**Tracked stair-climbing hand truck, battery driven**

**Who and why**
- City property services move archive boxes, copiers and appliances in buildings without lifts. Two people now carry what one should manage.
- Trucks are bought in lots against a published specification. Crews repair them at the depot.

**Job**
- Carry 120 kg on level floors and on stairs.
- Stairs: rise 150 to 200 mm, going up to 320 mm, slope up to 35 degrees.
- Climb at least 25 steps a minute, fully loaded.
- The belts must not run back when the control is released or power fails.
- Carry a box with a base 400 mm wide and 350 mm deep, loaded at no more than 180 mm above the floor.

**Supply**
- 24 V battery, 400 W drive, 1.3 hours of mixed use.

**Handling and stowing**
- At most 35 kg with battery.
- Stowed in existing van racks: 600 mm wide, 400 mm deep, 1,200 mm high.
- Grip height adjustable over at least 300 mm. The grip takes a 400 N pull at any setting.

**Environment and service**
- Rain between van and door, grit on stairs.
- Belts, wheels and other wear parts are changed with hand tools.

**Volume, cost and maker**
- 1,000 a year.
- Factory cost aim: EUR 1,100.
- The maker is a metal fabrication and machining shop. Tooling for the whole product may cost EUR 80,000, and two fitters do all assembly.

**Design reasoning**

**What the stairs ask for**

I size the drive for 150 kg: 120 kg of load and about 30 kg of truck.

- Pull along a 35 degree stair: 150 × 9.81 × sin 35° = 844 N.
- Force square to the belts: 150 × 9.81 × cos 35° = 1,205 N. With friction of 0.2 to 0.3 on the belt supports, this adds 240 to 360 N of drag.
- The longest distance between step edges is √(200² + 320²) = 377 mm.
- The handle takes 400 N at full extension.

**Belts long enough for two steps**

Two edges should always carry the belts, so the flat run must exceed 2 × 377 = 754 mm. A belt of 140 teeth at 12.7 mm pitch on 16-tooth pulleys gives (140 − 16) × 12.7 / 2 = 787 mm.

| Choice | Taken | Alternative | Why it loses |
|---|---|---|---|
| Belt | 140 teeth | 100 teeth | 533 mm flat run; at times one edge carries all |
| Tracks | swing out for stairs | fixed at the stair setting | about 520 mm deep when stowed; the rack has 400 mm |
| Drive | one motor, one shaft | a motor for each belt | two motors, gearboxes and brakes strain the cost aim; we give up steering on stairs |
| Last gear stage | spur gears with an idle gear | worm wheel on the drive shaft | its 31.5 mm tip radius does not fit the box's 25.5 mm foot |

**Swinging the tracks out, and keeping them out**

The track frame turns on the rear wheel axles. A 16 mm pin there is also the axle bolt's nut, so load passes straight into the wheel brackets.

Two struts, 218 mm between pivots, push the rails out. Their lower ends slide 220 mm along the rails. They stand square to the rails after 172 mm, so the end stop lies 48 mm past dead centre and the load presses them onto it. If the whole weight stood over the struts, each would carry 1,205 / 2 / cos 12.3° = 617 N along its length.

An 80 N gas spring carries the struts past centre. A sprung pedal then drops its pin under a latch bar, so a knock cannot bring them back. The same pin holds the tracks folded.

**A gearbox between the belts**

The box must clear the step edges. Its foot is 27 mm in outside radius, against 38.5 mm for the belt: 11.5 mm of clearance, and 8.4 mm at the cover screws' heads. An edge between the belt's ribs sits 2.5 mm closer.

The train is a 26:32 toothed belt, a 29:1 worm set, and spur gears of 17, 36 and 27 teeth, 56.7:1 in all. Without the idle gear, the worm wheel's axis would lie 33 mm from the drive shaft's, and its rim would cut into the 17 mm shaft.

| At the drive shaft | Value |
|---|---|
| Needed: (844 + 240 to 360 N) × 0.0323 m | 35 to 39 N m |
| Running: 1.27 N m × 56.7 × 0.63 efficiency | 45 N m |
| From rest: 2.5 N m × 56.7 × 0.42 | 60 N m |
| Speed: 3,000 / 56.7 | 53 rpm, 0.18 m/s |

The efficiencies are estimates still to be tested. At 60 N m the worm wheel sees about 40 N m and is rated for 45. Once it turns, 2.5 N m at the motor would put about 60 N m on it, so the controller must then limit the current.

If one belt took all 60 N m, the shaft's keyed section, counted as a 12 mm core, would see about 350 MPa in torsion and bending together. Drawn C45 yields at about 400 MPa. That margin is thin, but shared load halves the stress. Since this shaft also holds the load on the stairs, it is made of quenched and tempered 42CrMo4, which yields at about 750 MPa, 2.1 times the worst stress.

A spring-applied 1 N m brake sits on the worm. Ignoring friction, the load turns the worm with 844 × 0.0323 / 46.1 = 0.59 N m. Because the brake comes after the motor belt, a broken motor belt does not release the load.

**Platform and upright**

The deck lies on a welded frame of 40 × 25 × 2 mm tube. On stairs the castors hang free and the frame is a cantilever from its hinge stubs. With the load at mid-deck, each side tube carries 1,177 N × 0.202 m / 2 = 119 N m, or 46 MPa. With a 400 × 350 mm box in a front corner, one tube carries 1,177 N × 0.231 m × 0.58 = 158 N m, or 61 MPa. Welded 6061 yields at roughly 115 MPa.

The handle is 25 × 1.5 mm steel tube. Fully out, it stands 432 mm above its guides: 400 × 432 / 2 / 614 mm³ = 141 MPa. S355 suits it; the posts can be aluminium, which saves mass: 400 × 1,205 / 2 / 4,064 mm³ = 59 MPa at the upper bracket bolts. Two 8 mm pins lock the handle at three heights, 175 mm apart, and one knob draws both. At the top of its travel the handle meets a 5 mm bolt across each post, and one M3 screw holds each post cap. Rivets in their place would have to be drilled out before a guide could be changed.

**What each piece is made of**

| Pieces | Material | Process and what it asks |
|---|---|---|
| Posts, crossbars, platform tubes | 6061-T6 | sawn and drilled in jigs, welded; vent holes |
| Rails | 6061-T6 | one extrusion for both sides; all beds run lengthwise |
| Pivot, box and strut plates | 6061-T6 | laser-cut; bearing seats machined |
| Deck, box covers | 5052-H32 | laser-cut; covers bent or rolled |
| Wheel brackets | S355 | laser-cut; the outer ones bent |
| Gear cases | 6061-T6 | milled, since a casting tool would use up tooling money |
| Drive shaft | 42CrMo4, quenched and tempered | turned; seats ground |
| Pivot pins | C45 | turned |
| Spur gears | 42CrMo4 | hobbed, induction hardened |
| Pod, battery case, post caps, leg guides | ABS, PC-ABS, PA6 | six simple two-plate moulds; drafted walls |
| Sliders, idlers, bushes | acetal | milled or turned |
| Belt supports | HDPE | extruded strip, sawn |

Motor, worm set, brake, belts, bearings, wheels, castors, foot brakes, gas spring and latch are bought.

**Power and control leads**

The battery is 24 V, 13 Ah. The control lead runs as a coil inside the far post, where it stretches 350 mm with the handle. The near post holds the handle's lower stop, so nothing closes on the lead. Both cables enter the drive box through sealed glands and hang in drip loops.

The latching power button carries the supply of the motor's gate drivers and the brake. Switching it off stops the truck whatever the processor does. Releasing a direction button also stops it.

**Building and servicing it**

1. Weld and coat the frames.
2. Draw the control lead into the handle, then fit the handle and the wheel brackets to the posts.
3. Build the gearbox on the bench, pick the worm's shim and tension the motor belt.
4. Join rails, struts, drive and track belts; hang the track frame on its strut pivots.
5. Fit the wheels, whose axle bolts screw into the track frame's pivot pins; add platform and battery.

Bench-built units let the two fitters work in parallel. To change a track belt, the track frame comes off the axles and the strut pivots, the outer plate comes off and the idler is let down. On the far side the rear cover comes off first, to reach two nuts. The drive's dowels have threads for a puller.

To change the handle's guides, the control lead is unplugged in the drive box and drawn back, the cap screws and stop bolts come out, and the handle is lifted from the posts. One spring pin holds each lower guide; the post cap slides off after it.

**Check against the brief**

| Target | Verdict |
|---|---|
| 120 kg, stairs to 35 degrees | level floor met by calculation: a 400 × 350 mm box in the front corner puts about 60 kg on one castor, rated for 70; drive torque to be tested, since 39 of 45 N m rests on estimated friction and efficiency; belt pull to be confirmed with the supplier; balance on stairs missed, since the load can tip downhill |
| 25 steps a minute | met by calculation at the motor's rated speed: 28 at the longest step spacing, but just under 25 at 21 V (3 V a cell); cut-off voltage or pulleys to be settled; to be tested on a low battery |
| No running back | 1 N m against 0.59; to be tested under load |
| Box base, loading height | met: deck 472 × 408 mm for 400 × 350, 156 mm high of 180 allowed |
| 24 V, 400 W | met: the motor's rating |
| 1.3 hours | to be tested; 312 Wh allows a mean of 240 W |
| 35 kg | not yet shown: an estimated 30 to 32 kg as drawn leaves 3 kg for the change in balance; masses to be summed piece by piece, and the truck weighed with it |
| Van rack | met as drawn: 512 × about 320 × 1,085 mm in 600 × 400 × 1,200; to be checked again with the change in balance |
| Grip range | met: 350 mm, 300 asked |
| 400 N at the grip | tube met at 141 of 355 MPa, posts at 59 of 115; plastic guides to be tested |
| Rain and grit | to be tested |
| Hand-tool service | met for belts, wheels, the handle's guides and the belt supports, which slide out past the removed idler; the drive's dowels need a simple screw puller |
| 1,000 a year with two fitters | to be timed |
| Tooling, EUR 80,000 | not costed; milled gear cases and two-plate moulds serve it; moulds, dies and jigs to be quoted |
| EUR 1,100 | not costed; one motor and bought running gear serve it; parts and hours to be priced |

Weak spots, all still open:

- **Balance.** With a load centred 200 mm ahead of the posts and 400 mm above the floor, the weight falls about 20 mm downhill of the drive shaft on the steepest stair. When the lowest step edge leaves the belts, the next one is a whole step higher, and the operator may have to hold about 370 N for the load alone with the handle fully out (1,177 N × 0.33 m / 1.06 m); the truck's own weight adds to this. The truck must never be left standing on stairs. On stairs, load and tracks must shift against each other until the weight lies over the middle of the belts, with a step edge under them on either side of it; the truck must still fit the rack.
- **Heat.** At full power the gear train loses about 400 × 0.37 = 150 W. Long climbs need a temperature test, and before it a sum of how long the grease and seals stand this; the drive's only thermistor is in the motor.
- **Folding.** Pushing the struts back against the gas spring takes an estimated 110 to 130 N. If crews find that too stiff, a weaker spring must still carry the struts past centre.
- **Controls.** There is no separate emergency button and no stair sensor. A risk assessment must show whether the power button is enough; if not, both go in before release.

The model that follows still has the weight at the belts' lower end; this must change before release.

design.py (build123d, millimetres) builds the pieces and their assembly, and ends with product, the parts list, where each made piece names the folder of its shop programs. Its other words: bodies: what moves as one, the first standing still; joins: how the copies of a body hold; joints: a tree, each at 0 in the pose drawn; stops: copies that meet at the end of a range; loops: pins that close a linkage; couples: gears, screws, belts and cables; followers: pushed along until they touch; rolls: how it runs on the floor; springs: their two ends; cables: drawn only; order: each copy with the way it comes from, and how far; show: about six seconds of the product at work; along: threaded on before the wire is fixed; carries: the load of its use; yearly: how many are made in a year; spec: the ratings, loads, sizes and flows of such a product; drives: what moves each axis; tools: tool points with their payload; tolerances: datums, sizes and fits that matter, by piece. Part 1 of 5:

FILE: design.py
"""Tracked stair-climbing hand truck, 120 kg. x runs to the rear from the posts' front face; the near side is -y."""
import math
from collections import namedtuple
from functools import cache

from build123d import *


# ---- Upright
HALF_WIDTH = 241.5
POST_D, POST_W, WALL, TUBE_R = 50, 30, 2, 2
POST_X, POST_Y, POST_IN = POST_D / 2, HALF_WIDTH - POST_W / 2, HALF_WIDTH - POST_W
POST_Z0, POST_Z1 = 140, 960
BAR_H, BAR_T = 40, 20
TOP_BAR_Z, LOW_BAR_Z = 933, 241
STILE_Y = 119.5
STILE_Z0, STILE_Z1 = LOW_BAR_Z + BAR_H / 2, TOP_BAR_Z - BAR_H / 2
POST_BOLT_Z = (153, 204)
CAP_SCREW_Z, STOP_BOLT_X, STOP_BOLT_Z = 924, 20, 868.6  # the stop bolts cross the posts behind the handle's legs
LEAD_EXIT_Y, LEAD_D, LEAD_HOLE, LEAD_WINDOW = 112, 5, 11, (177, 58, 15)  # the lead's plugs pass its holes
SLEEVE_D, SLEEVE_HOLE = 12, 12.1  # crush sleeves, through both walls
BACK_T, BACK_X, BACK_Z0, BACK_Z1 = 2, 16, 450, 686
NOTCH_W, NOTCH_D = 62, 11
BACK_SCREW_Y, BACK_SCREW_Z = 20, (485, 536, 587)
CAP_L, CAP_W, CAP_H, CAP_WALL, CAP_END_WALL, CAP_TONGUE = 53, 33, 17, 2.6, 1.8, 45

# ---- Handle, its lock and the control pod
HANDLE_D, HANDLE_WALL, HANDLE_R, HANDLE_Z = 25, 1.5, 55, 1059
LEG_END = 515
HANDLE_STEP, HANDLE_OUT = 175, 350
GRIP_D, GRIP_BORE, GRIP_END = 31, 24.3, 1002
GUIDE_H, GUIDE_SPIGOT, GUIDE_PIN, HANDLE_DROP = 15, 28, 21, 0.5
LOCK_PIN_D, LOCK_NOSE, LOCK_TRAVEL = 8, 7.5, 6.5
LOCK_L, LOCK_T, LOCK_SLOT, LOCK_SCREW = 34.5, 15.4, 49, 58  # from the post's inner face
LOCK_TAB, LOCK_PLAY = (1, 4), 0.5  # the housing's tab under the crossbar, and the pin's play in a leg
LOCK_COLLAR, LOCK_SEAT = 5, 28
DRUM_D, DRUM_T, DRUM_CORE, DRUM_SLOT, WIRE_R = 24, 15, 16, 44, 10
KNOB_TURN = round(2 * math.degrees(math.asin(LOCK_TRAVEL / 2 / WIRE_R)), 1)
KNOB_D, KNOB_LOBES = 50, 7
POD_FRONT, POD_REAR, POD_W, POD_UP, POD_DOWN, POD_WALL, POD_DRAFT = 21, 66, 96, 24, 11, 2.5, 2
POD_BOSSES = [(55, -36), (55, 36), (38, 0)]
POD_TUBE_SCREW_Y, POD_TUBE_SEAT, POD_SCREW_SEAT, POD_LEAD_Y = 39, 19.5, 7, 26
BUTTONS = [(x, y) for x in (25, 46) for y in (-14, 14)]  # power, speed, down, up
BUTTON_HOLE, BUTTON_TRAVEL, BUTTON_TABS = 12.2, 1.5, (2, 5, 2.4)  # sealed 12 mm panel buttons; number, pitch and hole of their tabs
GAUGE_W, GAUGE_H, GAUGE_SCREW_Y, GAUGE_SCREW_Z = 38, 13, 25, 7.5
POD_BOARD_X, POD_BOARD_W, POD_BOARD_Z, POD_BOARD_WINDOW, BOARD_T = (18, 51), 66, 4.6, 8, 1.6

# ---- Corner brackets, stubs and rear wheels
BRACKET_T, JOGGLE, JOGGLE_BEND, JOGGLE_R, JOGGLE_SLANT = 3, 6, 30, 3, 35
JOGGLE_AT, JOGGLE_L = (-2, 101), 65
AXLE_X, WHEEL_D, WHEEL_W = 65, 125, 32
AXLE_Z, FORK_W = WHEEL_D / 2, POST_W + JOGGLE
WHEEL_Y = POST_IN + FORK_W / 2
BRAKE_PIN, RELEASE_PIN, SHOE_PIN, BRAKE_PRESS = (86, 129), (107, 141), (116, 123.7), 11
PAWL_L, PAWL_X, PAWL_SEAT, PAWL_SWING, PAWL_SPRING = 12, 105, 132.7, 19, ((104.5, 133), (124, 129.8))
STUB_X0, STUB_X1, STUB_Z0, STUB_Z1 = -126, -6, 101, 153
BRACKET_STEP, BRACKET_STEP_R = (-37, 127), 5
STUB_SCREW_X, STUB_SCREW_Z = (-117, -67, -28), 107.5
FOOT_X, FOOT_BOLT_X, FOOT_BLOCK_X1, BLOCK_Z0 = -105, -77, -67, 77
FOOT_H, FOOT_FLOOR = 30, 10

# ---- Platform
HINGE_X, HINGE_Z = -24, 134
FRAME_H, FRAME_W, NOSE_X = 40, 25, -535
FRAME_Z0, FRAME_Z1, FRAME_HALF = HINGE_Z - FRAME_H / 2, HINGE_Z + FRAME_H / 2, POST_Y + FRAME_W / 2
RIB_X = (-395, -268, -145)  # the deck lies on all three
TIE_X = -70  # the flat crossbar behind the deck
DECK_T, DECK_X0, DECK_X1, DECK_HALF = 2, -532, -124, 236
SIDE_RIVET_X, NOSE_RIVET_Y = (-502, -320, -138), (-205, 0, 205)
CASTOR_X, CASTOR_Y, CASTOR_D, CASTOR_W, TRAIL = -501, 205, 75, 28, 33
CASTOR_PLATE, CASTOR_PLATE_T = 80, 5
CASTOR_PAD, CASTOR_PAD_H, CASTOR_STEM = 26, 20, 18  # a tapped pad in the frame's corner takes the stem
CASTOR_H = FRAME_Z0 - CASTOR_PLATE_T
CASTOR_TURN = (-50, -80)
BOLT_Z, BOLT_BLOCK_L, BOLT_BLOCK_X1, BOLT_TRAVEL = 90, 62, STUB_X0 - 1.5, 12
BOLT_NOSE, BOLT_COLLAR, BOLT_SEAT, BOLT_RELIEF, WASHER_T, WELD_GROOVE = 10.5, 14, 48, 2, 1.6, 4
LOCK_BAR_T, LOCK_BAR_H, LOCK_BAR_L = 20, 24, 476
LOCK_BAR_GRIP = (100, 16, 10)  # a recess for the fingers in the middle of its rear face
LATCH_X, LATCH_RIVET_Z, KEEPER_X, KEEPER_PITCH = -429, (120, 128), 12, 14
KEEPER_Z, LATCH_SHIM = HINGE_Z + HINGE_X - LATCH_X, HALF_WIDTH - FRAME_HALF

# ---- Track frame: X to the rear, Y up the rails, Z to the near side, from the drive shaft's middle
SHAFT_X, SHAFT_Z, LEAN = 119, 63, 1.2
BELT_PITCH, BELT_TEETH, PULLEY_TEETH, BELT_W, PULLEY_W = 12.7, 140, 16, 35, 36  # belt section H, ISO 5296
CENTRES = (BELT_TEETH - PULLEY_TEETH) * BELT_PITCH / 2
PITCH_R = PULLEY_TEETH * BELT_PITCH / (2 * math.pi)
LAND_R, BELT_TOOTH, BELT_BACK_R, BELT_RIB = PITCH_R - 0.69, 2.3, 36, 2.5
TOOTH_R = LAND_R - BELT_TOOTH
PULLEY_GROOVE, PULLEY_RADII, PULLEY_RIB = (4.19, 3.05, 20), (1.6, 2), 4.6  # floor, depth and flank angle to ISO 5294 H; tip and root
RAIL_D, RAIL_W, RAIL_WALL, RAIL_WEB, RAIL_LIP, RAIL_Z, RAIL_Y0 = 60, 45, 3, 3, 1.5, 172.5, 35
RAIL_IN, RAIL_OUT, RAIL_ROOM = RAIL_Z - RAIL_W / 2, RAIL_Z + RAIL_W / 2, RAIL_W - 2 * RAIL_WALL
STRIP_T, STRIP_RIB, STRIP_SEAT, STRIP_SCREW_Y, STRIP_SCREW_L = 3, 5, 26.3, (44, 80), 10
WEB_END, STRIP_Y, STRIP_RAMP = CENTRES - 26, (26, CENTRES - 23), 30
RAMP_TOP, RAMP_TIP, RAMP_PLAY = 52, (24.2, 22.4), 1  # the shoe in each rail's foot
CROSS_D, CROSS_Y = 25, (175, 645)
RAIL_BOLT_X, RAIL_BOLT_Y, RAIL_SCREW_Y = 15, 110, 44
RAIL_DOWELS, RAIL_DOWEL_D, RAIL_DOWEL_L, RAIL_DOWEL_OUT = [(s * RAIL_BOLT_X, 62) for s in (-1, 1)], 8, 70, 4.5  # they line up the drive shaft's bearings
TENSION_L, TENSION_W, TENSION_T, TENSION_TOP, TENSION_BOLT, TENSION_TRAVEL = 76, 25, 13, 20, -46, 4
TENSION_SCREW_Z, TENSION_FLAT, TENSION_POCKET, AXLE_IN, TENSION_SLEEVE = 5.5, 1.5, 10.5, 10, 8
PLATE_T, PLATE_W, PLATE_TOP, PLATE_R, PLATE_EYE_R, PLATE_SEAT = 8, 52, 121, 30, 18, 7
PIVOT_D, BUSH_D = 16, 20
STRUT_X, STRUT_Z, STRUT_L, STRUT_W, STRUT_T, STRUT_IN = POST_X, 521, 218, 30, 8, 141.3
SLIDE, SLOT_W, STRUT_PIN_IN, STRUT_PIN_CROSS = 220, 12, 15, 22
SLIDER_UP, SLIDER_DOWN, SLIDER_PLAY, SLIDER_BORE, SLIDER_SCREW_Y = 26, 60, 0.4, 20, (16, -18)
GAS_TUBE, GAS_ROD_D, GAS_STUD, GAS_L, GAS_PRELOAD, GAS_Z = (18, 292), 8, (6, 10), 545, 5, 6.5  # gas spring 8/18, 250 stroke, extended between its shoulders
LATCH_BAR_W, LATCH_BAR_T, LATCH_BAR_SINK, LATCH_BAR_TAIL, LATCH_BAR_EYE, LATCH_BAR_PLAY = 20, 3, 0.2, 34, (16, 13), 0.6
LATCH_BAR_LEAD = (3, 12)  # the taper of its tail, which finds its way between the rail's bolts
CATCH_T, CATCH_W, CATCH_L, CATCH_UP, CATCH_Y, CATCH_OFF, CATCH_PIN_UP, CATCH_FLOOR = 2, 30, 88, 46, 196, 7, 25, 13
CATCH_SPRING, CATCH_TIP = 20, 13
CATCH_PIN_L, CATCH_NECK, CATCH_CONE, CATCH_CONE_L = 7.6, (6, 3.8), 35, 3.5
CATCH_DROP = CATCH_Y - CROSS_Y[0] - CROSS_D / 2  # a pressed pedal lands on the lower cross tube
CATCH_PRESS = round(math.degrees(math.atan2(CATCH_FLOOR, CATCH_L) + math.asin(CATCH_DROP / math.hypot(CATCH_FLOOR, CATCH_L))), 1)
LUG_W, LUG_H, LUG_L, LUG_FLOOR, LUG_BAR, LUG_NOTCH = 25, 15, 26, 2, 20, (8, 4)
BOX_FRONT, BOX_TOP, BOX_R, BOX_KNEE, BOX_T, BOX_SEAM = -78, 150, 25.5, 19, 1.5, -14
BOX_HEEL = BOX_FRONT + BOX_KNEE + BOX_R
BOX_IN, BOX_SCREW_Z, BOX_W = RAIL_IN - PLATE_T, RAIL_IN - PLATE_T / 2, 2 * RAIL_IN - 1
FRONT_SCREW_Y, BOTTOM_SCREW_X, REAR_SCREW_Y, LID_SCREW_X = 139, -22, (17, 143), (-55, -25)
COVER_BEND_R, COVER_HOLE = 3, 4.5
POWER_INLET, LEAD_INLET, GLAND_D = (-24, -78), (-24, -108), 16
CONTROLLER = (-69, 20, 88, 112)  # corner, width and height
CONTROLLER_PLUGS = {"Power": (-44, 124, 0), "Phase": (11, 84, 90), "Hall": (-45, 26, 0), "Pod": (-26, 26, 0), "Brake": (-10, 26, 0)}
POWER_PINS = {"Power": (2, 7.2, 4.5), "Phase": (3, 6.2, 3.8)}  # poles, pitch and hole of the XT60 and MR60 sockets
POD_PLUG, GAUGE_PLUG = (38, -POD_LEAD_Y, -90), (38, POD_LEAD_Y, 90)  # on the pod's board, which faces down
CONTROLLER_HOLES, STANDOFF = [(x, y) for x in (-62, 12) for y in (26, 126)], 18

# ---- Gearbox, with Z = 0 in the worm's plane
# Motor, belt 26:32, worm 1:29, spur gears 17:36:27. The idle gear lifts the worm wheel clear of the box's round foot.
SHAFT_D, SHAFT_BODY_D, JOURNAL_D, CLIP_GROOVE, END_SCREW = 15, 17, 10, (14.3, 1.1), 5
SHAFT_PLAY, SHAFT_FLOAT = 0.3, 1  # end play in the gearbox, and the room that the far bearing floats in
KEY, KEY_DEPTHS = 5, {2: (1.2, 1), 3: (1.8, 1.4), 5: (3, 2.3)}  # by width, the depth in shaft and hub, DIN 6885
SPUR_M, PINION_Z, IDLE_Z, GEAR_Z, BACKLASH, IDLE_ANGLE = 1.5, 17, 36, 27, 0.15, 11.5
WORM_A, WORM_M, WORM_D, WHEEL_Z = 40, 2, 22.4, 29  # a worm set to DIN 3976
IDLE = tuple(SPUR_M * (GEAR_Z + IDLE_Z) / 2 * k for k in (-math.sin(math.radians(IDLE_ANGLE)), math.cos(math.radians(IDLE_ANGLE))))
LAY = (IDLE[0], IDLE[1] + SPUR_M * (IDLE_Z + PINION_Z) / 2)
WORM_X, WORM_LEAD, LEAD_ANGLE = LAY[0] - WORM_A, math.pi * WORM_M, math.degrees(math.atan(WORM_M / WORM_D))
WORM_HALF, WORM_FOOT, WORM_TOP, WORM_SEAL = 14, -37, 39, (12, 22, 4)  # along the worm, from the mesh
WORM_SHIM, WORM_PLAY = (22, 31.9, 0.5), 0.05  # shims of 0.4 to 0.85 are picked for each gearbox, to leave 0.02 to 0.07 of end play
WHEEL_HALF, WHEEL_R, WHEEL_HUB, LAY_SEAT_D = 9, 31.5, (-12, 20), 17
WORM_BACK, CASE_BACK, CASE_FLOOR, CASE_FACE, COVER_T, GEAR_FACE = -25, 29, 41, 75, 15, (43, 73)
CASE_R, CASE_FRONT, CASE_FOOT, CASE_TOP, ROOM_PLAY = 25, -77, LAY[1] + WORM_FOOT, LAY[1] + WORM_TOP, 0.8
WORM_CASE_SCREWS, WORM_CASE_DOWELS = [(14, 55), (18, 118), (-71, 70), (-71, 102)], [(-62, 58), (-50, 117)]
CASE_SCREWS, CASE_DOWELS, CASE_DOWEL_D, CASE_DOWEL_L = [(-28, -6), (18, 24.5), (-34, 80), (17, 78)], [(-32, 12), (16, 94)], 6, 16
GEARBOX_Z, IDLE_PIN_L = BOX_IN - COVER_T - CASE_FACE, 55
MOTOR_D, MOTOR_L, MOTOR_PILOT, MOTOR_PCD, MOTOR_SHAFT = 80, 105, (50, 2.5), 65, (9, 20)  # face IEC 56 B14
MOTOR_A, MOTOR_ANGLE, MOTOR_SHIFT, MOTOR_PLATE_T, MOTOR_PLATE_SCREW = 77.35, 78.5, 1.5, 6, 17
HTD_PITCH, HTD_TEETH, HTD_W, MOTOR_TEETH, WORM_TEETH, HTD_PULLEY_W, WORM_NOSE_D = 5, 60, 9, 26, 32, 16, 10  # belt HTD 5M, ISO 13050
HTD_Z = WORM_TOP + MOTOR_PLATE_T + 1 + HTD_PULLEY_W / 2
BRAKE_D, BRAKE_L, BRAKE_PCD, BRAKE_BORE, BRAKE_HUB, BRAKE_HUB_AF = 56, 29, 48, 8, (2, 12), 14
BRAKE_DISC, BRAKE_GAP = (4.1, 8.1), 0.1  # the released disc's faces, and the air on each
JOURNAL_FIT = 0.01  # m5 in an inner ring that is pressed on, g6 in one that slides; no bearing has both rings pressed
SEAT_M5 = (0.007, 0.015)  # ISO 286, 10 to 18 mm
B6000, B6902, B6002, B6201 = (10, 15.1, 26, 8), (15, 19.2, 28, 7), (15, 20.4, 32, 9), (12, 18.4, 32, 10)  # bore, inner ring, outside, width; 7201 as 6201
SMALL_SEAT, IDLE_SEAT, IDLER_SEAT = B6000[2] - 0.02, B6201[2] - 0.02, B6000[2] - 0.09  # outer rings pressed into metal (N7) and acetal

# ---- Battery
PACK_W, PACK_H, PACK_R, PACK_HALF, PACK_WALL, PACK_DRAFT, PACK_X, PACK_Z = 118, 238, 28, 42, 2.8, 1, 72, 570
PACK_BOSS, PACK_BAND = (28, 106), (74, 9, 0.8)
MOUNT_W, MOUNT_T, MOUNT_Z, SHOE_Z, DOVETAIL = 80, 6, (472, 668), (500, 676), (33, 29)
MOUNT_MOUTH, SHOE_NOSE = (3.5, 13), (3, 5)  # lead-ins, across and along
SHOE_SCREWS = [(y, z) for y in (-10, 10) for z in (509, 667)]
KEY_Z, KEY_DEPTH, KEY_BOLT_Y, SOCKET_DEPTH, JACK_Y = 488, 18, 6, 22, -12
CELL_D, CELL_L, CELL_PITCH, CELLS_Z, PAD = 18.3, 65, 19.3, 589, (96, 130, 2)  # 18650 cells, 7S5P

CELL_HOLDER, PAD_SHEET, PAD_R = (49.5, 69), 3, 5  # the holder's half width and height

# ---- Frames
X, Y, Z = Vector(1, 0, 0), Vector(0, 1, 0), Vector(0, 0, 1)
SIDE = Rot(90, 0, 0)
TRACK = Pos(SHAFT_X, 0, SHAFT_Z) * Rot(0, -LEAN, 0) * SIDE
RAILS = [TRACK, TRACK * Rot(0, 180, 0)]
GEARBOX = TRACK * Pos(0, 0, GEARBOX_Z)
PIVOT = (TRACK.inverse() * Pos(AXLE_X, 0, AXLE_Z)).position
STRUT_TOP = (TRACK.inverse() * Pos(STRUT_X, 0, STRUT_Z)).position
SLIDER_Y = STRUT_TOP.Y - math.sqrt(STRUT_L**2 - STRUT_TOP.X**2)
STRUT_HANG = math.degrees(math.asin(-STRUT_TOP.X / STRUT_L)) + LEAN
LOW = (Align.CENTER, Align.CENTER, Align.MIN)

# A hole: its mouth, the way in, diameter and depth; thread depth, countersink diameter, reamed or not.
Bore = namedtuple("Bore", "at way d depth tap sink ream", defaults=(0, 0, False))
PITCH = {2: 0.4, 3: 0.5, 4: 0.7, 5: 0.8, 6: 1, 8: 1.25, 10: 1.5}
TAP_DRILL = {3: 2.5, 4: 3.3, 5: 4.2, 6: 5, 8: 6.8, 10: 8.5}


def aim(at, way, x=None):
    """The place at a point whose Z runs along way."""
    return Plane(at, x_dir=x, z_dir=way).location


def cut_holes(holes):
    for h in holes:
        with Locations(aim(h.at, h.way)):
            Cylinder((TAP_DRILL[h.d] if h.tap else h.d) / 2, h.depth, align=LOW, mode=Mode.SUBTRACT)
            if h.tap:
                Cylinder(h.d / 2, h.tap, align=LOW, mode=Mode.SUBTRACT)
            if h.sink:
                Cone(h.sink / 2, h.d / 2, (h.sink - h.d) / 2, align=LOW, mode=Mode.SUBTRACT)


def outline(corners, plane=Plane.XY):
    """A face through corners (x, y) or (x, y, radius)."""
    points, runs = [Vector(*c[:2]) for c in corners], []
    for k, corner in enumerate(corners):
        p, r = points[k], corner[2] if len(corner) > 2 else 0
        a, b = (points[k - 1] - p).normalized(), (points[(k + 1) % len(points)] - p).normalized()
        half = math.radians(a.get_angle(b)) / 2
        runs.append((p + a * r / math.tan(half), p + (a + b).normalized() * (r / math.sin(half) - r), p + b * r / math.tan(half)) if r else (p,))
    edges = []
    for run, after in zip(runs, runs[1:] + runs[:1]):
        if len(run) == 3:
            edges.append(Edge.make_three_point_arc(*run))
        if (after[0] - run[-1]).length > 1e-6:
            edges.append(Edge.make_line(run[-1], after[0]))
    face = Face(Wire(edges))
    return plane.location * (face if face.normal_at().Z > 0 else -face)


def turned(profile, mode=Mode.ADD):
    """Revolves a profile of (radius, z) corners about Z."""
    revolve(outline(profile, Plane.XZ), Axis.Z, mode=mode)


def block(xs, ys, zs, mode=Mode.ADD):
    with Locations((sum(xs) / 2, sum(ys) / 2, sum(zs) / 2)):
        Box(*(abs(b - a) for a, b in (xs, ys, zs)), mode=mode)


def rod(d, z0, z1, at=(0, 0), mode=Mode.ADD):
    with Locations((*at, (z0 + z1) / 2)):
        Cylinder(d / 2, abs(z1 - z0), mode=mode)


def box_tube(w, h):
    with BuildSketch() as section:
        RectangleRounded(w, h, TUBE_R)
        Rectangle(w - 2 * WALL, h - 2 * WALL, mode=Mode.SUBTRACT)
    return section.sketch


def on_circle(d, *angles):
    return [(d / 2 * math.cos(math.radians(a)), d / 2 * math.sin(math.radians(a))) for a in angles]


def mirrored(half):
    """An outline that is symmetric about Y, from its right half."""
    return half + [(-c[0], *c[1:]) for c in half[::-1] if c[0]]


# ================================================================ Upright
def post_holes(side):
    """side: -1 the near post, 1 the far one."""
    holes = [Bore((0, side * POST_W / 2, z), Y * -side, SLEEVE_HOLE, POST_W) for z in POST_BOLT_Z]
    holes += [Bore((0, -side * POST_W / 2, z), Y * side, d, WALL) for z, d in ((TOP_BAR_Z, LOCK_PIN_D + 0.5), (LOW_BAR_Z, LEAD_HOLE))]  # lock pin, lead
    holes += [Bore((POST_D / 2, 0, CAP_SCREW_Z), -X, 3, WALL, WALL), Bore((STOP_BOLT_X, -POST_W / 2, STOP_BOLT_Z), Y, 5.3, POST_W)]
    return holes + [Bore((KEEPER_X - POST_X, -POST_W / 2, KEEPER_Z + k * KEEPER_PITCH / 2), Y, 3.1, WALL) for k in (-1, 1) if side < 0]


def make_post(side):
    with BuildPart() as post:
        extrude(Plane.XY.offset(POST_Z0).location * box_tube(POST_D, POST_W), POST_Z1 - POST_Z0)
        cut_holes(post_holes(side))
    return post.part


def make_near_post():
    return make_post(-1)


def make_far_post():
    return make_post(1)


TOP_BAR_HOLES = [Bore((-BAR_T / 2, 0, 0), X, 8.2, BAR_T)] + [Bore((0, s * (POST_IN - LOCK_SCREW), -BAR_H / 2), Z, 6, WALL) for s in (-1, 1)]  # spindle, rivet nuts
LOW_BAR_HOLES = [Bore((BAR_T / 2, LEAD_EXIT_Y, 8), -X, LEAD_HOLE, WALL)]


def top_bar_slots():
    """The openings in the underside through which drum and lock housings go in."""
    with BuildSketch() as slots:
        RectangleRounded(BAR_T - 2 * WALL, DRUM_SLOT, 7)
        with Locations((0, POST_IN), (0, -POST_IN)):
            RectangleRounded(BAR_T - 2 * WALL, 2 * LOCK_SLOT, 4)
    return slots.sketch


def make_top_crossbar():
    with BuildPart() as bar:
        extrude(SIDE * box_tube(BAR_T, BAR_H), POST_IN, both=True)
        extrude(Pos(0, 0, -BAR_H / 2) * top_bar_slots(), WALL, mode=Mode.SUBTRACT)
        cut_holes(TOP_BAR_HOLES)
    return bar.part


def lead_window():
    """The opening in the underside at which the control lead is drawn out of the post."""
    with BuildSketch() as window:
        with Locations((0, LEAD_WINDOW[0])):
            SlotOverall(*LEAD_WINDOW[1:], rotation=90)
    return window.sketch


def make_bottom_crossbar():
    with BuildPart() as bar:
        extrude(SIDE * box_tube(BAR_T, BAR_H), POST_IN, both=True)
        extrude(Pos(0, 0, -BAR_H / 2) * lead_window(), WALL, mode=Mode.SUBTRACT)
        cut_holes(LOW_BAR_HOLES)
    return bar.part


STILE_HOLES = [Bore((0, -BAR_H / 2, STILE_Z1 - 6), Y, 5, BAR_H), Bore((0, -BAR_H / 2, STRUT_Z), Y, 11, WALL)]  # vent, rivet nut


def make_inner_upright():
    with BuildPart() as stile:
        extrude(Pos(0, 0, STILE_Z0) * box_tube(BAR_T, BAR_H), STILE_Z1 - STILE_Z0)
        cut_holes(STILE_HOLES)
    return stile.part


def make_battery_plate():
    half = STILE_Y - BAR_H / 2
    with BuildPart() as plate:
        extrude(outline(mirrored([(half, BACK_Z0), (half, BACK_Z1), (NOTCH_W / 2, BACK_Z1, 10), (NOTCH_W / 6, BACK_Z1 - NOTCH_D, 30)])), BACK_T)
        with Locations(*[(BACK_SCREW_Y, z, BACK_T) for z in BACK_SCREW_Z]):
            Hole(6.6 / 2)
    return plate.part


def post_cap_skin():
    with BuildPart() as skin:
        with BuildSketch():
            RectangleRounded(CAP_L, CAP_W, 2.5)
        extrude(amount=CAP_H, taper=1)
        fillet(skin.edges().group_by(Axis.Z)[-1], 1)
    return skin.part


CAP_TONGUE_X = POST_D / 2 - WALL - 0.1
CAP_HOLES = [Bore((s * CAP_TONGUE_X, 0, CAP_SCREW_Z - POST_Z1), X * -s, 3.2, 4) for s in (-1, 1)]  # the screw in the post's wall pegs the tongue


def make_post_cap(drilled=True):
    """A hollow head on the post's end, with two ribbed tongues that guide the handle's leg."""
    roof, bore = CAP_H - CAP_WALL, HANDLE_D / 2 + 0.25
    with BuildPart() as cap:
        add(post_cap_skin())
        with BuildSketch():
            RectangleRounded(CAP_L - 2 * CAP_END_WALL, CAP_W - 2 * CAP_WALL, 1)
        extrude(amount=roof, taper=0.5, mode=Mode.SUBTRACT)
        for s in (-1, 1):
            channel = [(CAP_TONGUE_X + 0.1, 8), (11.6, 8), (11.6, 5.2), (CAP_TONGUE_X - 2.9, 5.2)]
            extrude(outline([(s * x, y) for x, y in channel + [(x, -y) for x, y in channel[::-1]]], Plane.XY.offset(roof)), roof + CAP_TONGUE, dir=-Z, taper=0.5)
        rod(2 * bore, roof, CAP_H, mode=Mode.SUBTRACT)
        if drilled:
            cut_holes(CAP_HOLES)
    return cap.part


# ================================================================ Handle
def handle_path(z0, y1=None):
    """The centre line from the near leg at z0 to y1 on the top run, or round to the far leg."""
    with BuildLine(Plane.YZ) as path:
        FilletPolyline((-POST_Y, z0), (-POST_Y, HANDLE_Z), *([(y1, HANDLE_Z)] if y1 else [(POST_Y, HANDLE_Z), (POST_Y, z0)]), radius=HANDLE_R)
    return path.wire()


HANDLE_HOLES = [Bore((0, s * (POST_Y - HANDLE_D / 2), TOP_BAR_Z - LOCK_PLAY - k * HANDLE_STEP), Y * s, LOCK_PIN_D + 2 * LOCK_PLAY, 5) for s in (-1, 1) for k in range(3)]
HANDLE_HOLES += [Bore((-HANDLE_D / 2, s * POST_Y, LEG_END + GUIDE_PIN), X, 4, HANDLE_D) for s in (-1, 1)]
HANDLE_HOLES += [Bore((0, s * POD_TUBE_SCREW_Y, HANDLE_Z - HANDLE_D / 2), Z, 2.3, 3) for s in (-1, 1)] + [Bore((HANDLE_D / 2, POD_LEAD_Y, HANDLE_Z), -X, LEAD_HOLE, 5)]


def make_handle():
    with BuildPart() as handle:
        with BuildSketch(Plane((0, -POST_Y, LEG_END))):
            Circle(HANDLE_D / 2)
            Circle(HANDLE_D / 2 - HANDLE_WALL, mode=Mode.SUBTRACT)
        sweep(path=handle_path(LEG_END))
        cut_holes(HANDLE_HOLES)
    return handle.part


def make_grip():
    with BuildPart() as grip:
        with BuildSketch(Plane((0, -POST_Y, GRIP_END))):
            Circle(GRIP_D / 2)
            Circle(GRIP_BORE / 2, mode=Mode.SUBTRACT)
        sweep(path=handle_path(GRIP_END, -POD_W / 2 - 0.3))
    return grip.part


GUIDE_REACH, GUIDE_R, GUIDE_PAD = POST_D / 2 - WALL - 0.25, HANDLE_D / 2 + 0.2, 14
GUIDE_HOLES = [Bore((-HANDLE_D / 2, 0, GUIDE_PIN), X, 4, HANDLE_D)]


def make_leg_guide(drilled=True):  # a bush in its floor grips the control lead above the coil
    reach, spigot = GUIDE_REACH, HANDLE_D / 2 - HANDLE_WALL - 0.1
    with BuildPart() as guide:
        with BuildSketch():
            Circle(GUIDE_R)
            Rectangle(2 * reach - 1, 3)
            with Locations((reach - 1.5, 0), (1.5 - reach, 0)):
                Rectangle(3, GUIDE_PAD)
        extrude(amount=-GUIDE_H, taper=0.6)
        turned([(0, 0), (spigot, 0), (spigot - 0.25, GUIDE_SPIGOT - 1), (spigot - 1, GUIDE_SPIGOT), (0, GUIDE_SPIGOT)])
        turned([(0, -GUIDE_H), (9.6, -GUIDE_H), (9.4, -WALL), (LEAD_HOLE / 2, -WALL), (LEAD_HOLE / 2, 0), (7.9, 0), (8.2, GUIDE_SPIGOT), (0, GUIDE_SPIGOT)], Mode.SUBTRACT)
        if drilled:
            cut_holes(GUIDE_HOLES)
    return guide.part


STOP_TUBE_Z = (POST_Z0 + 1, LEG_END - GUIDE_H - HANDLE_DROP)
STOP_TUBE_HOLES = [Bore((0, -HANDLE_D / 2, z), Y, SLEEVE_HOLE, HANDLE_D) for z in POST_BOLT_Z]


def make_stop_tube():  # the near leg lands on it; the far post has none, and leaves the coiled lead its whole room
    with BuildPart() as tube:
        rod(HANDLE_D, *STOP_TUBE_Z)
        rod(HANDLE_D - 2 * HANDLE_WALL, *STOP_TUBE_Z, mode=Mode.SUBTRACT)
        cut_holes(STOP_TUBE_HOLES)
    return tube.part


LOCK_HOUSING_BORES = [Bore((0, 0, 0), -X, d, depth) for d, depth in ((11.2, LOCK_COLLAR + LOCK_TRAVEL), (9, LOCK_SEAT), (5.2, LOCK_L))]
LOCK_HOUSING_BORES += [Bore((-LOCK_SCREW, -BAR_H / 2 - LOCK_TAB[1], 0), Y, 4.5, LOCK_TAB[1] - LOCK_TAB[0])]


def make_lock_housing():  # X toward the post, Y up
    roof, (seat, foot) = BAR_H / 2 - WALL - 0.3, [-BAR_H / 2 - t for t in LOCK_TAB]
    with BuildPart() as housing:
        extrude(outline([(0, roof), (-LOCK_L, roof), (-LOCK_L, seat, 3.5), (-LOCK_SCREW - 5, seat), (-LOCK_SCREW - 5, foot), (-5, foot), (0, foot + 5)]), LOCK_T / 2, both=True)
        cut_holes(LOCK_HOUSING_BORES)
    return housing.part


LOCK_PIN = [(0, LOCK_NOSE), (LOCK_PIN_D / 2 - 1, LOCK_NOSE), (LOCK_PIN_D / 2, LOCK_NOSE - 1), (LOCK_PIN_D / 2, 0), (5.5, 0), (5.5, -LOCK_COLLAR), (2.5, -LOCK_COLLAR), (2.5, -LOCK_L - 5.5), (2, -LOCK_L - 6), (0, -LOCK_L - 6)]
LOCK_PIN_HOLES = [Bore((-2.5, 0, -LOCK_L - 3), X, 1.8, 5)]


def make_handle_lock_pin():
    with BuildPart() as pin:
        turned(LOCK_PIN)
        cut_holes(LOCK_PIN_HOLES)
    return pin.part


SPINDLE_L, SPINDLE_RELIEF = BAR_T + 1.3, 2.5
SPINDLE = [(0, -3), (5, -3), (7, -1), (7, 0), (4, 0), (4, SPINDLE_L), (2.3, SPINDLE_L), (2.3, SPINDLE_L + SPINDLE_RELIEF), (3, SPINDLE_L + SPINDLE_RELIEF), (3, SPINDLE_L + 13.3), (2.3, SPINDLE_L + 14), (0, SPINDLE_L + 14)]


def make_knob_spindle():
    with BuildPart() as spindle:
        turned(SPINDLE)
    return spindle.part


DRUM_GROOVE, DRUM_FLANGE = (6.5, 9.5), 12
DRUM = [(4.05, 0), (DRUM_D / 2, 0), (DRUM_D / 2, DRUM_GROOVE[0]), *[(DRUM_CORE / 2, z) for z in DRUM_GROOVE], (DRUM_D / 2, DRUM_GROOVE[1]), (DRUM_D / 2, DRUM_FLANGE), (DRUM_CORE / 2, DRUM_FLANGE), (DRUM_CORE / 2, DRUM_T), (4.05, DRUM_T)]
WIRE_HOOKS = [Vector(s * WIRE_R, 0, DRUM_FLANGE).rotate(Axis.Z, KNOB_TURN / 2) for s in (-1, 1)]  # each lock wire is hooked through the flange
DRUM_HOLES = [Bore((DRUM_D / 2, 0, DRUM_GROOVE[0] / 2), -X, 4, 9, 9)] + [Bore(p, -Z, 1.8, DRUM_FLANGE - DRUM_GROOVE[1]) for p in WIRE_HOOKS]


def make_wire_drum():
    with BuildPart() as drum:
        turned(DRUM)
        cut_holes(DRUM_HOLES)
    return drum.part


def make_knob():
    with BuildPart() as knob:
        turned([(0, 0), (11, 0), (13, 15), (KNOB_D / 2, 19, 2), (KNOB_D / 2, 32, 4), (12, 35), (0, 35)])
        with PolarLocations(KNOB_D / 2 + 2.5, KNOB_LOBES, start_angle=180 / KNOB_LOBES):
            Cylinder(6.5, 35, align=LOW, mode=Mode.SUBTRACT)
        rod(6, 0, 16, mode=Mode.SUBTRACT)
    return knob.part


# ================================================================ Control pod, about the handle's axis
def pod_body(upper, inset=0):
    """The outside of a shell, or the room in it, standing on the parting plane."""
    front, rear, half, belly = inset - POD_FRONT, POD_REAR - inset, POD_W / 2 - inset, POD_FRONT - inset
    with BuildPart() as body:
        extrude(outline([(front - 5, -half), (rear, -half, 12 - inset), (rear, half, 12 - inset), (front - 5, half)]), POD_UP + 1, taper=POD_DRAFT)
        if upper:
            side = [(front, 0), (front + 1, POD_UP - inset, belly - 2), (rear + 1, POD_UP - inset), (rear + 1, 0)]
        else:
            side = [(front, 0), (front + 1, belly, belly - 2), (11 - inset / 2, belly, 14 - inset), (23 - inset / 2, POD_DOWN - inset, 6 + inset), (rear + 1, POD_DOWN - inset), (rear + 1, 0)]
        extrude(outline(side, Plane.XZ), POD_W, both=True, mode=Mode.INTERSECT)
        flanks = [f for f in body.faces() if abs(f.normal_at().Z) < 0.1 and f.center().X > 0]
        rim = [e for f in flanks for e in f.edges() if e.center().Z > 0.5 and sum(e in g.edges() for g in flanks) == 1]
        fillet(rim, 3.2 - inset)
    return body.part


def pod_top_skin():
    return pod_body(True)


def pod_bottom_skin():
    with BuildPart() as skin:
        add(pod_body(False))
        for at, floor in [(p, POD_SCREW_SEAT) for p in POD_BOSSES] + [((0, s * POD_TUBE_SCREW_Y), POD_TUBE_SEAT) for s in (-1, 1)]:
            with Locations((*at, floor)):
                Cone(3.1, 3.3, 10, align=LOW, mode=Mode.SUBTRACT)
    return skin.part


GAUGE = aim((POD_REAR, 0, 0), Z) * Rot(0, -POD_DRAFT, 0) * aim((0, 0, GAUGE_SCREW_Z), X, Y)  # on the rear wall, Z outward
POD_TOP_HOLES = [Bore((GAUGE * Pos(s * GAUGE_SCREW_Y, 0, 0)).position, -Plane(GAUGE).z_dir, 2.2, POD_WALL + 0.5) for s in (-1, 1)]


def make_pod_top(drilled=True):
    with BuildPart() as shell:
        add(pod_top_skin())
        add(pod_body(True, POD_WALL), mode=Mode.SUBTRACT)
        with Locations(*POD_BOSSES):
            Cone(2.8, 3.05, POD_UP - 2, align=LOW)
            Cone(1.25, 1.05, POD_UP - POD_WALL, align=LOW, mode=Mode.SUBTRACT)
        with Locations(*BUTTONS):
            Cylinder(BUTTON_HOLE / 2, POD_UP, align=LOW, mode=Mode.SUBTRACT)
        Cylinder(HANDLE_D / 2, POD_W + 2, rotation=(90, 0, 0), mode=Mode.SUBTRACT)
        extrude(outline(mirrored([(GAUGE_W / 2 + 0.9, 0), (GAUGE_W / 2 + 0.2, GAUGE_H + 1.3)]), Plane.YZ.offset(POD_REAR - 6)), 7, mode=Mode.SUBTRACT)
        if drilled:
            cut_holes(POD_TOP_HOLES)
    return shell.part


def make_pod_bottom():
    with BuildPart() as shell:
        add(pod_body(False))
        add(pod_body(False, POD_WALL), mode=Mode.SUBTRACT)
        for at, z0 in [(p, 0) for p in POD_BOSSES] + [((0, s * POD_TUBE_SCREW_Y), HANDLE_D / 2) for s in (-1, 1)]:
            with Locations((*at, z0)):
                Cone(3.6, 5.2, 8, align=LOW)
                with Locations((0, 0, 8)):
                    Cone(5.2, 5.4, 8, align=LOW)
                Cone(1.7, 1.55, 8, align=LOW, mode=Mode.SUBTRACT)
        add(pod_bottom_skin(), mode=Mode.INTERSECT)
        Cylinder(HANDLE_D / 2, POD_W + 2, rotation=(90, 0, 0), mode=Mode.SUBTRACT)
    return shell.part


def make_pod_board():
    with BuildPart() as board:
        extrude(outline([(x, s * POD_BOARD_W / 2, 3) for x, s in zip(POD_BOARD_X + POD_BOARD_X[::-1], (-1, -1, 1, 1))]), BOARD_T)
        rod(POD_BOARD_WINDOW, 0, BOARD_T, POD_BOSSES[-1], Mode.SUBTRACT)
        poles, pitch, hole = BUTTON_TABS
        with Locations(*[(*p, BOARD_T) for p in BUTTONS]), GridLocations(0, pitch, 1, poles):
            Hole(hole / 2)
    return board.part


def make_button():
    with BuildPart() as body:
        turned([(4.6, 1.5), (6.2, 1.5), (7, 0.7), (7, 0), (6, 0), (6, -12), (5, -12), (5, -18), (0, -18), (0, -1.1 - BUTTON_TRAVEL), (4.6, -1.1 - BUTTON_TRAVEL)])
        with Locations((0, 0, -23)), GridLocations(0, BUTTON_TABS[1], 1, BUTTON_TABS[0]):
            Box(2.2, 0.5, 5, align=LOW)
    return body.part


def make_button_cap():
    with BuildPart() as cap:
        turned([(0, -1), (4.5, -1), (4.5, 1.8, 0.25), (0, 1.8)])
    return cap.part


def make_charge_gauge():
    with BuildPart() as gauge:
        block((-28, 28), (-6.8, 7.5), (-POD_WALL - 6, -POD_WALL))
        block((-GAUGE_W / 2, GAUGE_W / 2), (-GAUGE_H / 2, GAUGE_H / 2), (-POD_WALL, 0))
        for s in (-1, 1):
            rod(2, -POD_WALL - 5, -POD_WALL, (s * GAUGE_SCREW_Y, 0), Mode.SUBTRACT)
    return gauge.part


# ================================================================ Corner brackets, in the side view
JOGGLE_WAY = Vector(math.cos(math.radians(JOGGLE_SLANT)), math.sin(math.radians(JOGGLE_SLANT)))
JOGGLE_ACROSS = Vector(JOGGLE_WAY.Y, -JOGGLE_WAY.X)
JOGGLE_FLAT = (JOGGLE - (2 * JOGGLE_R + BRACKET_T) * (1 - math.cos(math.radians(JOGGLE_BEND)))) / math.sin(math.radians(JOGGLE_BEND))
JOGGLE_W = (2 * JOGGLE_R + BRACKET_T) * math.sin(math.radians(JOGGLE_BEND)) + JOGGLE_FLAT * math.cos(math.radians(JOGGLE_BEND))


def bracket_face(stretch=0, tapped=False):
    """stretch moves the wheel fork away from the joggle, as it lies in the flat."""
    a, b = Vector(*JOGGLE_AT), Vector(*JOGGLE_AT) + JOGGLE_WAY * JOGGLE_L
    shift = JOGGLE_ACROSS * stretch
    fork = [tuple(a + JOGGLE_ACROSS * JOGGLE_W)[:2], (83, 6, 18), (83, 112, 10), (103, 119, 14), (116.5, 141, 6), (105, 150.5, 6), (96, 138, 6), (70, 136, 4), tuple(b + JOGGLE_ACROSS * JOGGLE_W)[:2]]
    fixed = [(b.X, b.Y), (b.X, 214, 4), (0, 214, 4), (0, 152, 3), (BRACKET_STEP[0], 152, 4), (*BRACKET_STEP, BRACKET_STEP_R), (STUB_X0 + 1, BRACKET_STEP[1], 4), (STUB_X0 + 1, STUB_Z0, 2), (a.X, a.Y)]
    with BuildSketch() as face:
        add(outline(fixed + [(c[0] + shift.X, c[1] + shift.Y, *c[2:]) for c in fork]))
        with Locations(*[(POST_X, z) for z in POST_BOLT_Z], (HINGE_X, HINGE_Z)):
            Circle(8.5 / 2, mode=Mode.SUBTRACT)
        with Locations(*[(x, STUB_SCREW_Z) for x in STUB_SCREW_X]):
            Circle(5.5 / 2, mode=Mode.SUBTRACT)
        with Locations(Vector(AXLE_X, AXLE_Z) + shift):
            Circle(10.5 / 2, mode=Mode.SUBTRACT)
        if not tapped:
            with Locations(Vector(*BRAKE_PIN) + shift, Vector(*RELEASE_PIN) + shift):
                Circle(6.6 / 2, mode=Mode.SUBTRACT)
    return face.sketch

def make_outer_bracket(up):
    """up: 1 joggles toward +Z (near side), -1 toward -Z."""
    t, lead = BRACKET_T, (JOGGLE_R + BRACKET_T / 2) * math.tan(math.radians(JOGGLE_BEND / 2))
    skew = t / 2 * math.tan(math.radians(JOGGLE_BEND / 2))
    section = [(-200, 0), (lead + skew, 0, JOGGLE_R + t), (JOGGLE_W - lead + skew, JOGGLE, JOGGLE_R), (200, JOGGLE), (200, JOGGLE + t), (JOGGLE_W - lead - skew, JOGGLE + t, JOGGLE_R + t), (lead - skew, t, JOGGLE_R), (-200, t)]
    with BuildPart() as bracket:
        extrude(outline([(c[0], up * c[1], *c[2:]) for c in section], Plane(JOGGLE_AT, x_dir=JOGGLE_ACROSS, z_dir=-JOGGLE_WAY)), 200, both=True)
        extrude(bracket_face(), 20, both=True, mode=Mode.INTERSECT)
    return bracket.part


def make_near_bracket():
    return make_outer_bracket(1)


def make_far_bracket():
    return make_outer_bracket(-1)


INNER_BRACKET_HOLES = [Bore((*p, BRACKET_T), -Z, 6, BRACKET_T, BRACKET_T) for p in (BRAKE_PIN, RELEASE_PIN)]


def make_inner_bracket():
    with BuildPart() as bracket:
        extrude(bracket_face(tapped=True), BRACKET_T)
        cut_holes(INNER_BRACKET_HOLES)
    return bracket.part


STUB_SECTION = mirrored([(POST_W / 2, STUB_Z0), (POST_W / 2, STUB_Z1), (POST_W / 2 - WALL, STUB_Z1), (POST_W / 2 - WALL, FRAME_Z0)])
STUB_HOLES = [Bore((HINGE_X, -POST_W / 2, HINGE_Z), Y, 8.5, POST_W)] + [Bore((x, s * POST_W / 2, STUB_SCREW_Z), Y * -s, 5, POST_W / 2, 11) for x in STUB_SCREW_X for s in (-1, 1)]
STUB_HOLES += [Bore((x, 0, STUB_Z0), Z, 6, FRAME_Z0 - STUB_Z0, FRAME_Z0 - STUB_Z0) for x in (FOOT_X, FOOT_BOLT_X)]
STUB_CORNER = 6
STUB_STEP = [(STUB_X0 - 9, BRACKET_STEP[1]), (*BRACKET_STEP, BRACKET_STEP_R), (BRACKET_STEP[0], STUB_Z1, STUB_CORNER), (BRACKET_STEP[0] + 12, STUB_Z1), (BRACKET_STEP[0] + 12, STUB_Z1 + 12), (STUB_X0 - 9, STUB_Z1 + 12)]


def make_stub(side):
    """The inner cheek is cut down to the bracket's outline, clear of the platform's crossbar and its welds."""
    with BuildPart() as stub:
        extrude(outline(STUB_SECTION, Plane.YZ.offset(STUB_X0)), STUB_X1 - STUB_X0)
        fillet(stub.edges().filter_by(Axis.Y).group_by(Axis.Z)[-1].group_by(Axis.X)[0], STUB_CORNER)
        extrude(outline(STUB_STEP, Plane.XZ), POST_W, dir=Y * -side, mode=Mode.SUBTRACT)
        cut_holes(STUB_HOLES)
    return stub.part


def make_near_stub():
    return make_stub(-1)


def make_far_stub():
    return make_stub(1)


FOOT_BLOCK_HOLES = [Bore((x, 0, BLOCK_Z0), Z, 6.6, STUB_Z0 - BLOCK_Z0) for x in (FOOT_X, FOOT_BOLT_X)] + [Bore((STUB_X0, 0, BOLT_Z), X, 11.5, BOLT_NOSE + 1, sink=13)]


def make_foot_block():
    with BuildPart() as foot:
        block((STUB_X0, FOOT_BLOCK_X1), (-POST_W / 2, POST_W / 2), (BLOCK_Z0, STUB_Z0))
        cut_holes(FOOT_BLOCK_HOLES)
    return foot.part


def make_rubber_foot():
    with BuildPart() as foot:
        turned([(3.3, 0), (17, 0), (13.5, -FOOT_H, 2), (6.5, -FOOT_H), (6.5, -FOOT_FLOOR), (3.3, -FOOT_FLOOR)])
    return foot.part


def wheel_profile(d, w, bore, hub):
    r, h = d / 2, w / 2
    half = [(bore / 2, hub / 2), (0.2 * r + 3, hub / 2), (0.2 * r + 4, h - 3), (0.66 * r, h - 3, 1), (0.69 * r, h, 1), (0.84 * r, h), (0.85 * r, h - 0.8), (0.86 * r, h), (r, h - 1, 0.1 * r + 1)]
    return half + [(c[0], -c[1], *c[2:]) for c in half[::-1]]


def make_rear_wheel():
    with BuildPart() as wheel:
        turned(wheel_profile(WHEEL_D, WHEEL_W, 15.1, FORK_W - 1))
    return wheel.part


PAWL_SPRING_AT = aim(PAWL_SPRING[0], Vector(*PAWL_SPRING[1]) - Vector(*PAWL_SPRING[0]))
PAWL_SPRING_L = math.dist(*PAWL_SPRING)


def pawl_spring_room():
    with Locations(PAWL_SPRING_AT):
        Cylinder(3.2, PAWL_SPRING_L, align=LOW, mode=Mode.SUBTRACT)


def make_brake_frame():
    """The fixed part of the foot brake: two cheeks, their bridge and two pivot tubes."""
    half = FORK_W / 2
    with BuildPart() as frame:
        extrude(outline([(66, 137), (66, 133, 2), (80, 123, 4), (93, 123, 4), (114, 140, 4), (107, 148, 4), (96, 137, 4)]), half, both=True)
        block((60, 120), (120, 135.8), (1.2 - half, half - 1.2), Mode.SUBTRACT)
        block((94, 120), (120, 150), (1.2 - half, half - 1.2), Mode.SUBTRACT)
        for p in (BRAKE_PIN, RELEASE_PIN):
            rod(8, -half, half, p)
            rod(6.2, -half, half, p, Mode.SUBTRACT)
    return frame.part


def make_brake_release():
    """The ribbed tongue. Its pawl swings past centre into the notch of the pressed pedal, and leaves it when the tongue is pressed."""
    x, z = RELEASE_PIN
    with BuildPart() as release:
        extrude(outline([(PAWL_X - 3.5, z), (PAWL_X - 3.5, z - PAWL_L - 1), (PAWL_X, z - PAWL_L - 1), (PAWL_X, z)]), 14, both=True)
        rod(2 * PAWL_L, -14, 14, RELEASE_PIN, Mode.INTERSECT)
        rod(11, -16, 16, RELEASE_PIN)
        extrude(outline([(x, z), (119, z, 6), (134, 130, 1), (135.8, 132.8, 1), (120, z + 3.5, 8), (x, z + 3.5)]), 15, both=True)
        for k in range(4):
            with Locations(Pos(124 + 3.1 * k, 141.3 - 2.3 * k, 0)):
                Cylinder(1, 24)
        rod(8.2, -17, 17, RELEASE_PIN, Mode.SUBTRACT)
        pawl_spring_room()
    return release.part


def make_brake_pedal():
    with BuildPart() as pedal:
        rod(12.4, -16, 16, BRAKE_PIN)
        extrude(outline([(88, 123.5), (112, 120), (154, 118, 1.5), (154, 123, 1.5), (112, 127), (98, 127.5), (90, 131)]), 20, both=True)
        extrude(outline([(x, s * w, r) for s in (-1, 1) for x, w, r in ((70, 16, 0), (122, 16, 5), (132, 20, 5), (154, 20, 14))[::-s]], Plane.XZ), 200, both=True, mode=Mode.INTERSECT)
        for s in (-1, 1):  # the pawl's notch and the spring's lug
            notch = [(PAWL_X, 125), (PAWL_X, PAWL_SEAT), (PAWL_X + 3.5, PAWL_SEAT), (PAWL_X + 3.5, PAWL_SEAT + 1.5), (PAWL_X + 6, PAWL_SEAT + 1.5), (PAWL_X + 9, 125)]
            extrude(outline(notch, Plane.XY.offset(s * 4)), s * 10)
        block((PAWL_SPRING[1][0] - 0.6, PAWL_SPRING[1][0] + 2.5), (124, PAWL_SPRING[1][1] + 2), (-2, 2))
        pawl_spring_room()
        rod(8.2, -17, 17, BRAKE_PIN, Mode.SUBTRACT)
        rod(4, -17, 17, SHOE_PIN, Mode.SUBTRACT)
    return pedal.part


def make_brake_shoe():  # set, it is 1 mm deep in the tyre
    x, z = SHOE_PIN
    with BuildPart() as shoe:
        extrude(outline([(112.5, 119.5), (112.5, 114.5, 3), (125, 99.5, 3), (129.5, 99.9), (129.5, 101.4), (125.6, 101.1, 1.5), (114, 115, 1.5), (114, 118), (121, 118), (121, 119.5)]), 17.6, both=True)
        for s in (-1, 1):
            extrude(outline([(x - 3.5, 119), (x + 5, 119), (x + 5, z + 4.3, 4), (x - 3.5, z + 4.3, 4)], Plane.XY.offset(s * 16.1)), s * 1.5)
        rod(4, -17, 17, SHOE_PIN)
    return shoe.part


# ================================================================ Platform
TAIL_R, TAIL_AT = FRAME_H / 2 + 0.2, -3  # the round tail, from the hinge


def side_tube_holes(side):
    holes = [Bore((HINGE_X, -FRAME_W / 2, 0), Y, 12.3, FRAME_W)] + [Bore((x, 0, FRAME_H / 2), -Z, 4.1, WALL) for x in SIDE_RIVET_X]
    return holes + [Bore((LATCH_X, -FRAME_W / 2, z - HINGE_Z), Y, 3.1, WALL) for z in LATCH_RIVET_Z if side < 0]


def make_side_tube(side):
    """Mitred at the nose, round about the hinge."""
    w, h, tail = FRAME_W / 2, FRAME_H / 2, HINGE_X + TAIL_AT + TAIL_R
    with BuildPart() as tube:
        extrude(Plane.YZ.offset(NOSE_X).location * box_tube(FRAME_W, FRAME_H), tail - NOSE_X)
        extrude(outline([(NOSE_X, side * w), (NOSE_X + FRAME_W, -side * w), (NOSE_X, -side * w)]), h, both=True, mode=Mode.SUBTRACT)
        extrude(outline([(NOSE_X, -TAIL_R), (tail, -TAIL_R, TAIL_R), (tail, TAIL_R, TAIL_R), (NOSE_X, TAIL_R)], Plane.XZ), FRAME_W, both=True, mode=Mode.INTERSECT)
        cut_holes(side_tube_holes(side))
    return tube.part


def make_near_side_tube():
    return make_side_tube(-1)


def make_far_side_tube():
    return make_side_tube(1)


NOSE_TUBE_HOLES = [Bore((0, y, FRAME_H / 2), -Z, 4.1, WALL) for y in NOSE_RIVET_Y]
RIB_HOLES, RIB_HALF = [Bore((0, 0, FRAME_H / 2), -Z, 4.1, WALL)], FRAME_HALF - FRAME_W  # a vent for welding; in the rear rib it takes a rivet


def make_nose_tube():
    with BuildPart() as tube:
        extrude(SIDE * box_tube(FRAME_W, FRAME_H), FRAME_HALF, both=True)
        extrude(outline([(-FRAME_W / 2, -FRAME_HALF), (FRAME_W / 2, -RIB_HALF), (FRAME_W / 2, RIB_HALF), (-FRAME_W / 2, FRAME_HALF)]), FRAME_H, both=True, mode=Mode.INTERSECT)
        cut_holes(NOSE_TUBE_HOLES)
    return tube.part


def make_platform_rib():
    with BuildPart() as tube:
        extrude(SIDE * box_tube(FRAME_W, FRAME_H), RIB_HALF, both=True)
        cut_holes(RIB_HOLES)
    return tube.part


TIE_HOLES = [Bore((0, 0, -BAR_T / 2), Z, 4.1, WALL)]  # a vent for welding


def make_platform_crossbar():
    with BuildPart() as tube:
        extrude(SIDE * box_tube(BAR_H, BAR_T), RIB_HALF, both=True)
        cut_holes(TIE_HOLES)
    return tube.part


DECK_RIVETS = [(x, s * POST_Y) for x in SIDE_RIVET_X for s in (-1, 1)] + [(NOSE_X + FRAME_W / 2, y) for y in NOSE_RIVET_Y] + [(RIB_X[-1], 0)]


def make_deck():
    with BuildPart() as deck:
        with BuildSketch():
            with Locations(((DECK_X0 + DECK_X1) / 2, 0)):
                RectangleRounded(DECK_X1 - DECK_X0, 2 * DECK_HALF, 5)
            with Locations(*DECK_RIVETS):
                Circle(4.1 / 2, mode=Mode.SUBTRACT)
        extrude(amount=DECK_T)
    return deck.part


CASTOR_PLATE_AT, CASTOR_PAD_AT = NOSE_X - CASTOR_X + CASTOR_PLATE / 2, NOSE_X + FRAME_W + 0.5 - CASTOR_X + CASTOR_PAD / 2  # their middles, on the corner's diagonal
CASTOR_HOLES = [Bore((0, 0, CASTOR_PAD_H), -Z, 10, CASTOR_PAD_H, CASTOR_PAD_H)]


def make_castor_plate():
    with BuildPart() as plate:
        with Locations((CASTOR_PLATE_AT, CASTOR_PLATE_AT)):
            Box(CASTOR_PLATE, CASTOR_PLATE, CASTOR_PLATE_T, align=LOW)
        with BuildSketch():
            with Locations((CASTOR_PAD_AT, CASTOR_PAD_AT)):
                RectangleRounded(CASTOR_PAD, CASTOR_PAD, 4)
        extrude(amount=CASTOR_PAD_H)
        cut_holes(CASTOR_HOLES)
    return plate.part


BOLT_BLOCK_BORES = [Bore((0, 0, 0), -Z, d, depth) for d, depth in ((16.5, BOLT_COLLAR + BOLT_TRAVEL), (13.5, BOLT_SEAT), (10.5, BOLT_BLOCK_L))]


def make_lock_block():  # Y up, Z to the rear
    with BuildPart() as housing:
        block((-FRAME_W / 2, FRAME_W / 2), (BLOCK_Z0 - BOLT_Z, FRAME_Z0 - BOLT_Z), (-BOLT_BLOCK_L, 0))
        chamfer(housing.edges().filter_by(Axis.X).group_by(Axis.Z)[-1].sort_by(Axis.Y)[-1], WELD_GROOVE)  # the rear seam lies in it, clear of the stub
        cut_holes(BOLT_BLOCK_BORES)
    return housing.part


BOLT_SHOULDER = -BOLT_BLOCK_L - LOCK_BAR_T  # washer and dome nut seat here, and leave the bar free to swivel
BOLT_END = BOLT_SHOULDER - WASHER_T - 8
PLATFORM_PIN = [(0, BOLT_NOSE), (3, BOLT_NOSE), (5, BOLT_NOSE - 2), (5, 0), (8, 0), (8, -BOLT_COLLAR), (5, -BOLT_COLLAR), (5, BOLT_SHOULDER), (3.1, BOLT_SHOULDER), (3.1, BOLT_SHOULDER - BOLT_RELIEF), (4, BOLT_SHOULDER - BOLT_RELIEF),
                (4, BOLT_END + 0.8), (3.2, BOLT_END), (0, BOLT_END)]


def make_platform_lock_pin():
    with BuildPart() as pin:
        turned(PLATFORM_PIN)
    return pin.part


LOCK_BAR_HOLES = [Bore((s * POST_Y, 0, LOCK_BAR_T), -Z, 11, LOCK_BAR_T) for s in (-1, 1)]


def make_lock_bar():
    with BuildPart() as bar:
        with BuildSketch():
            RectangleRounded(LOCK_BAR_L, LOCK_BAR_H, 8)
        extrude(amount=LOCK_BAR_T)
        with BuildSketch(Plane.XY.offset(LOCK_BAR_T)):
            SlotOverall(*LOCK_BAR_GRIP[:2])
        extrude(amount=-LOCK_BAR_GRIP[2], mode=Mode.SUBTRACT)
        cut_holes(LOCK_BAR_HOLES)
    return bar.part


def make_castor_head():  # a spanner turns the stem by the kingpin's hexagon under the fork
    with BuildPart() as head:
        turned([(0, CASTOR_STEM), (4.2, CASTOR_STEM), (5, CASTOR_STEM - 0.8), (5, 0), (22, 0), (27, -3, 2), (27, -7.8, 2), (5.9, -7.8), (5.9, -20), (0, -20)])
        hexagon(14, -26, -19.2)
    return head.part
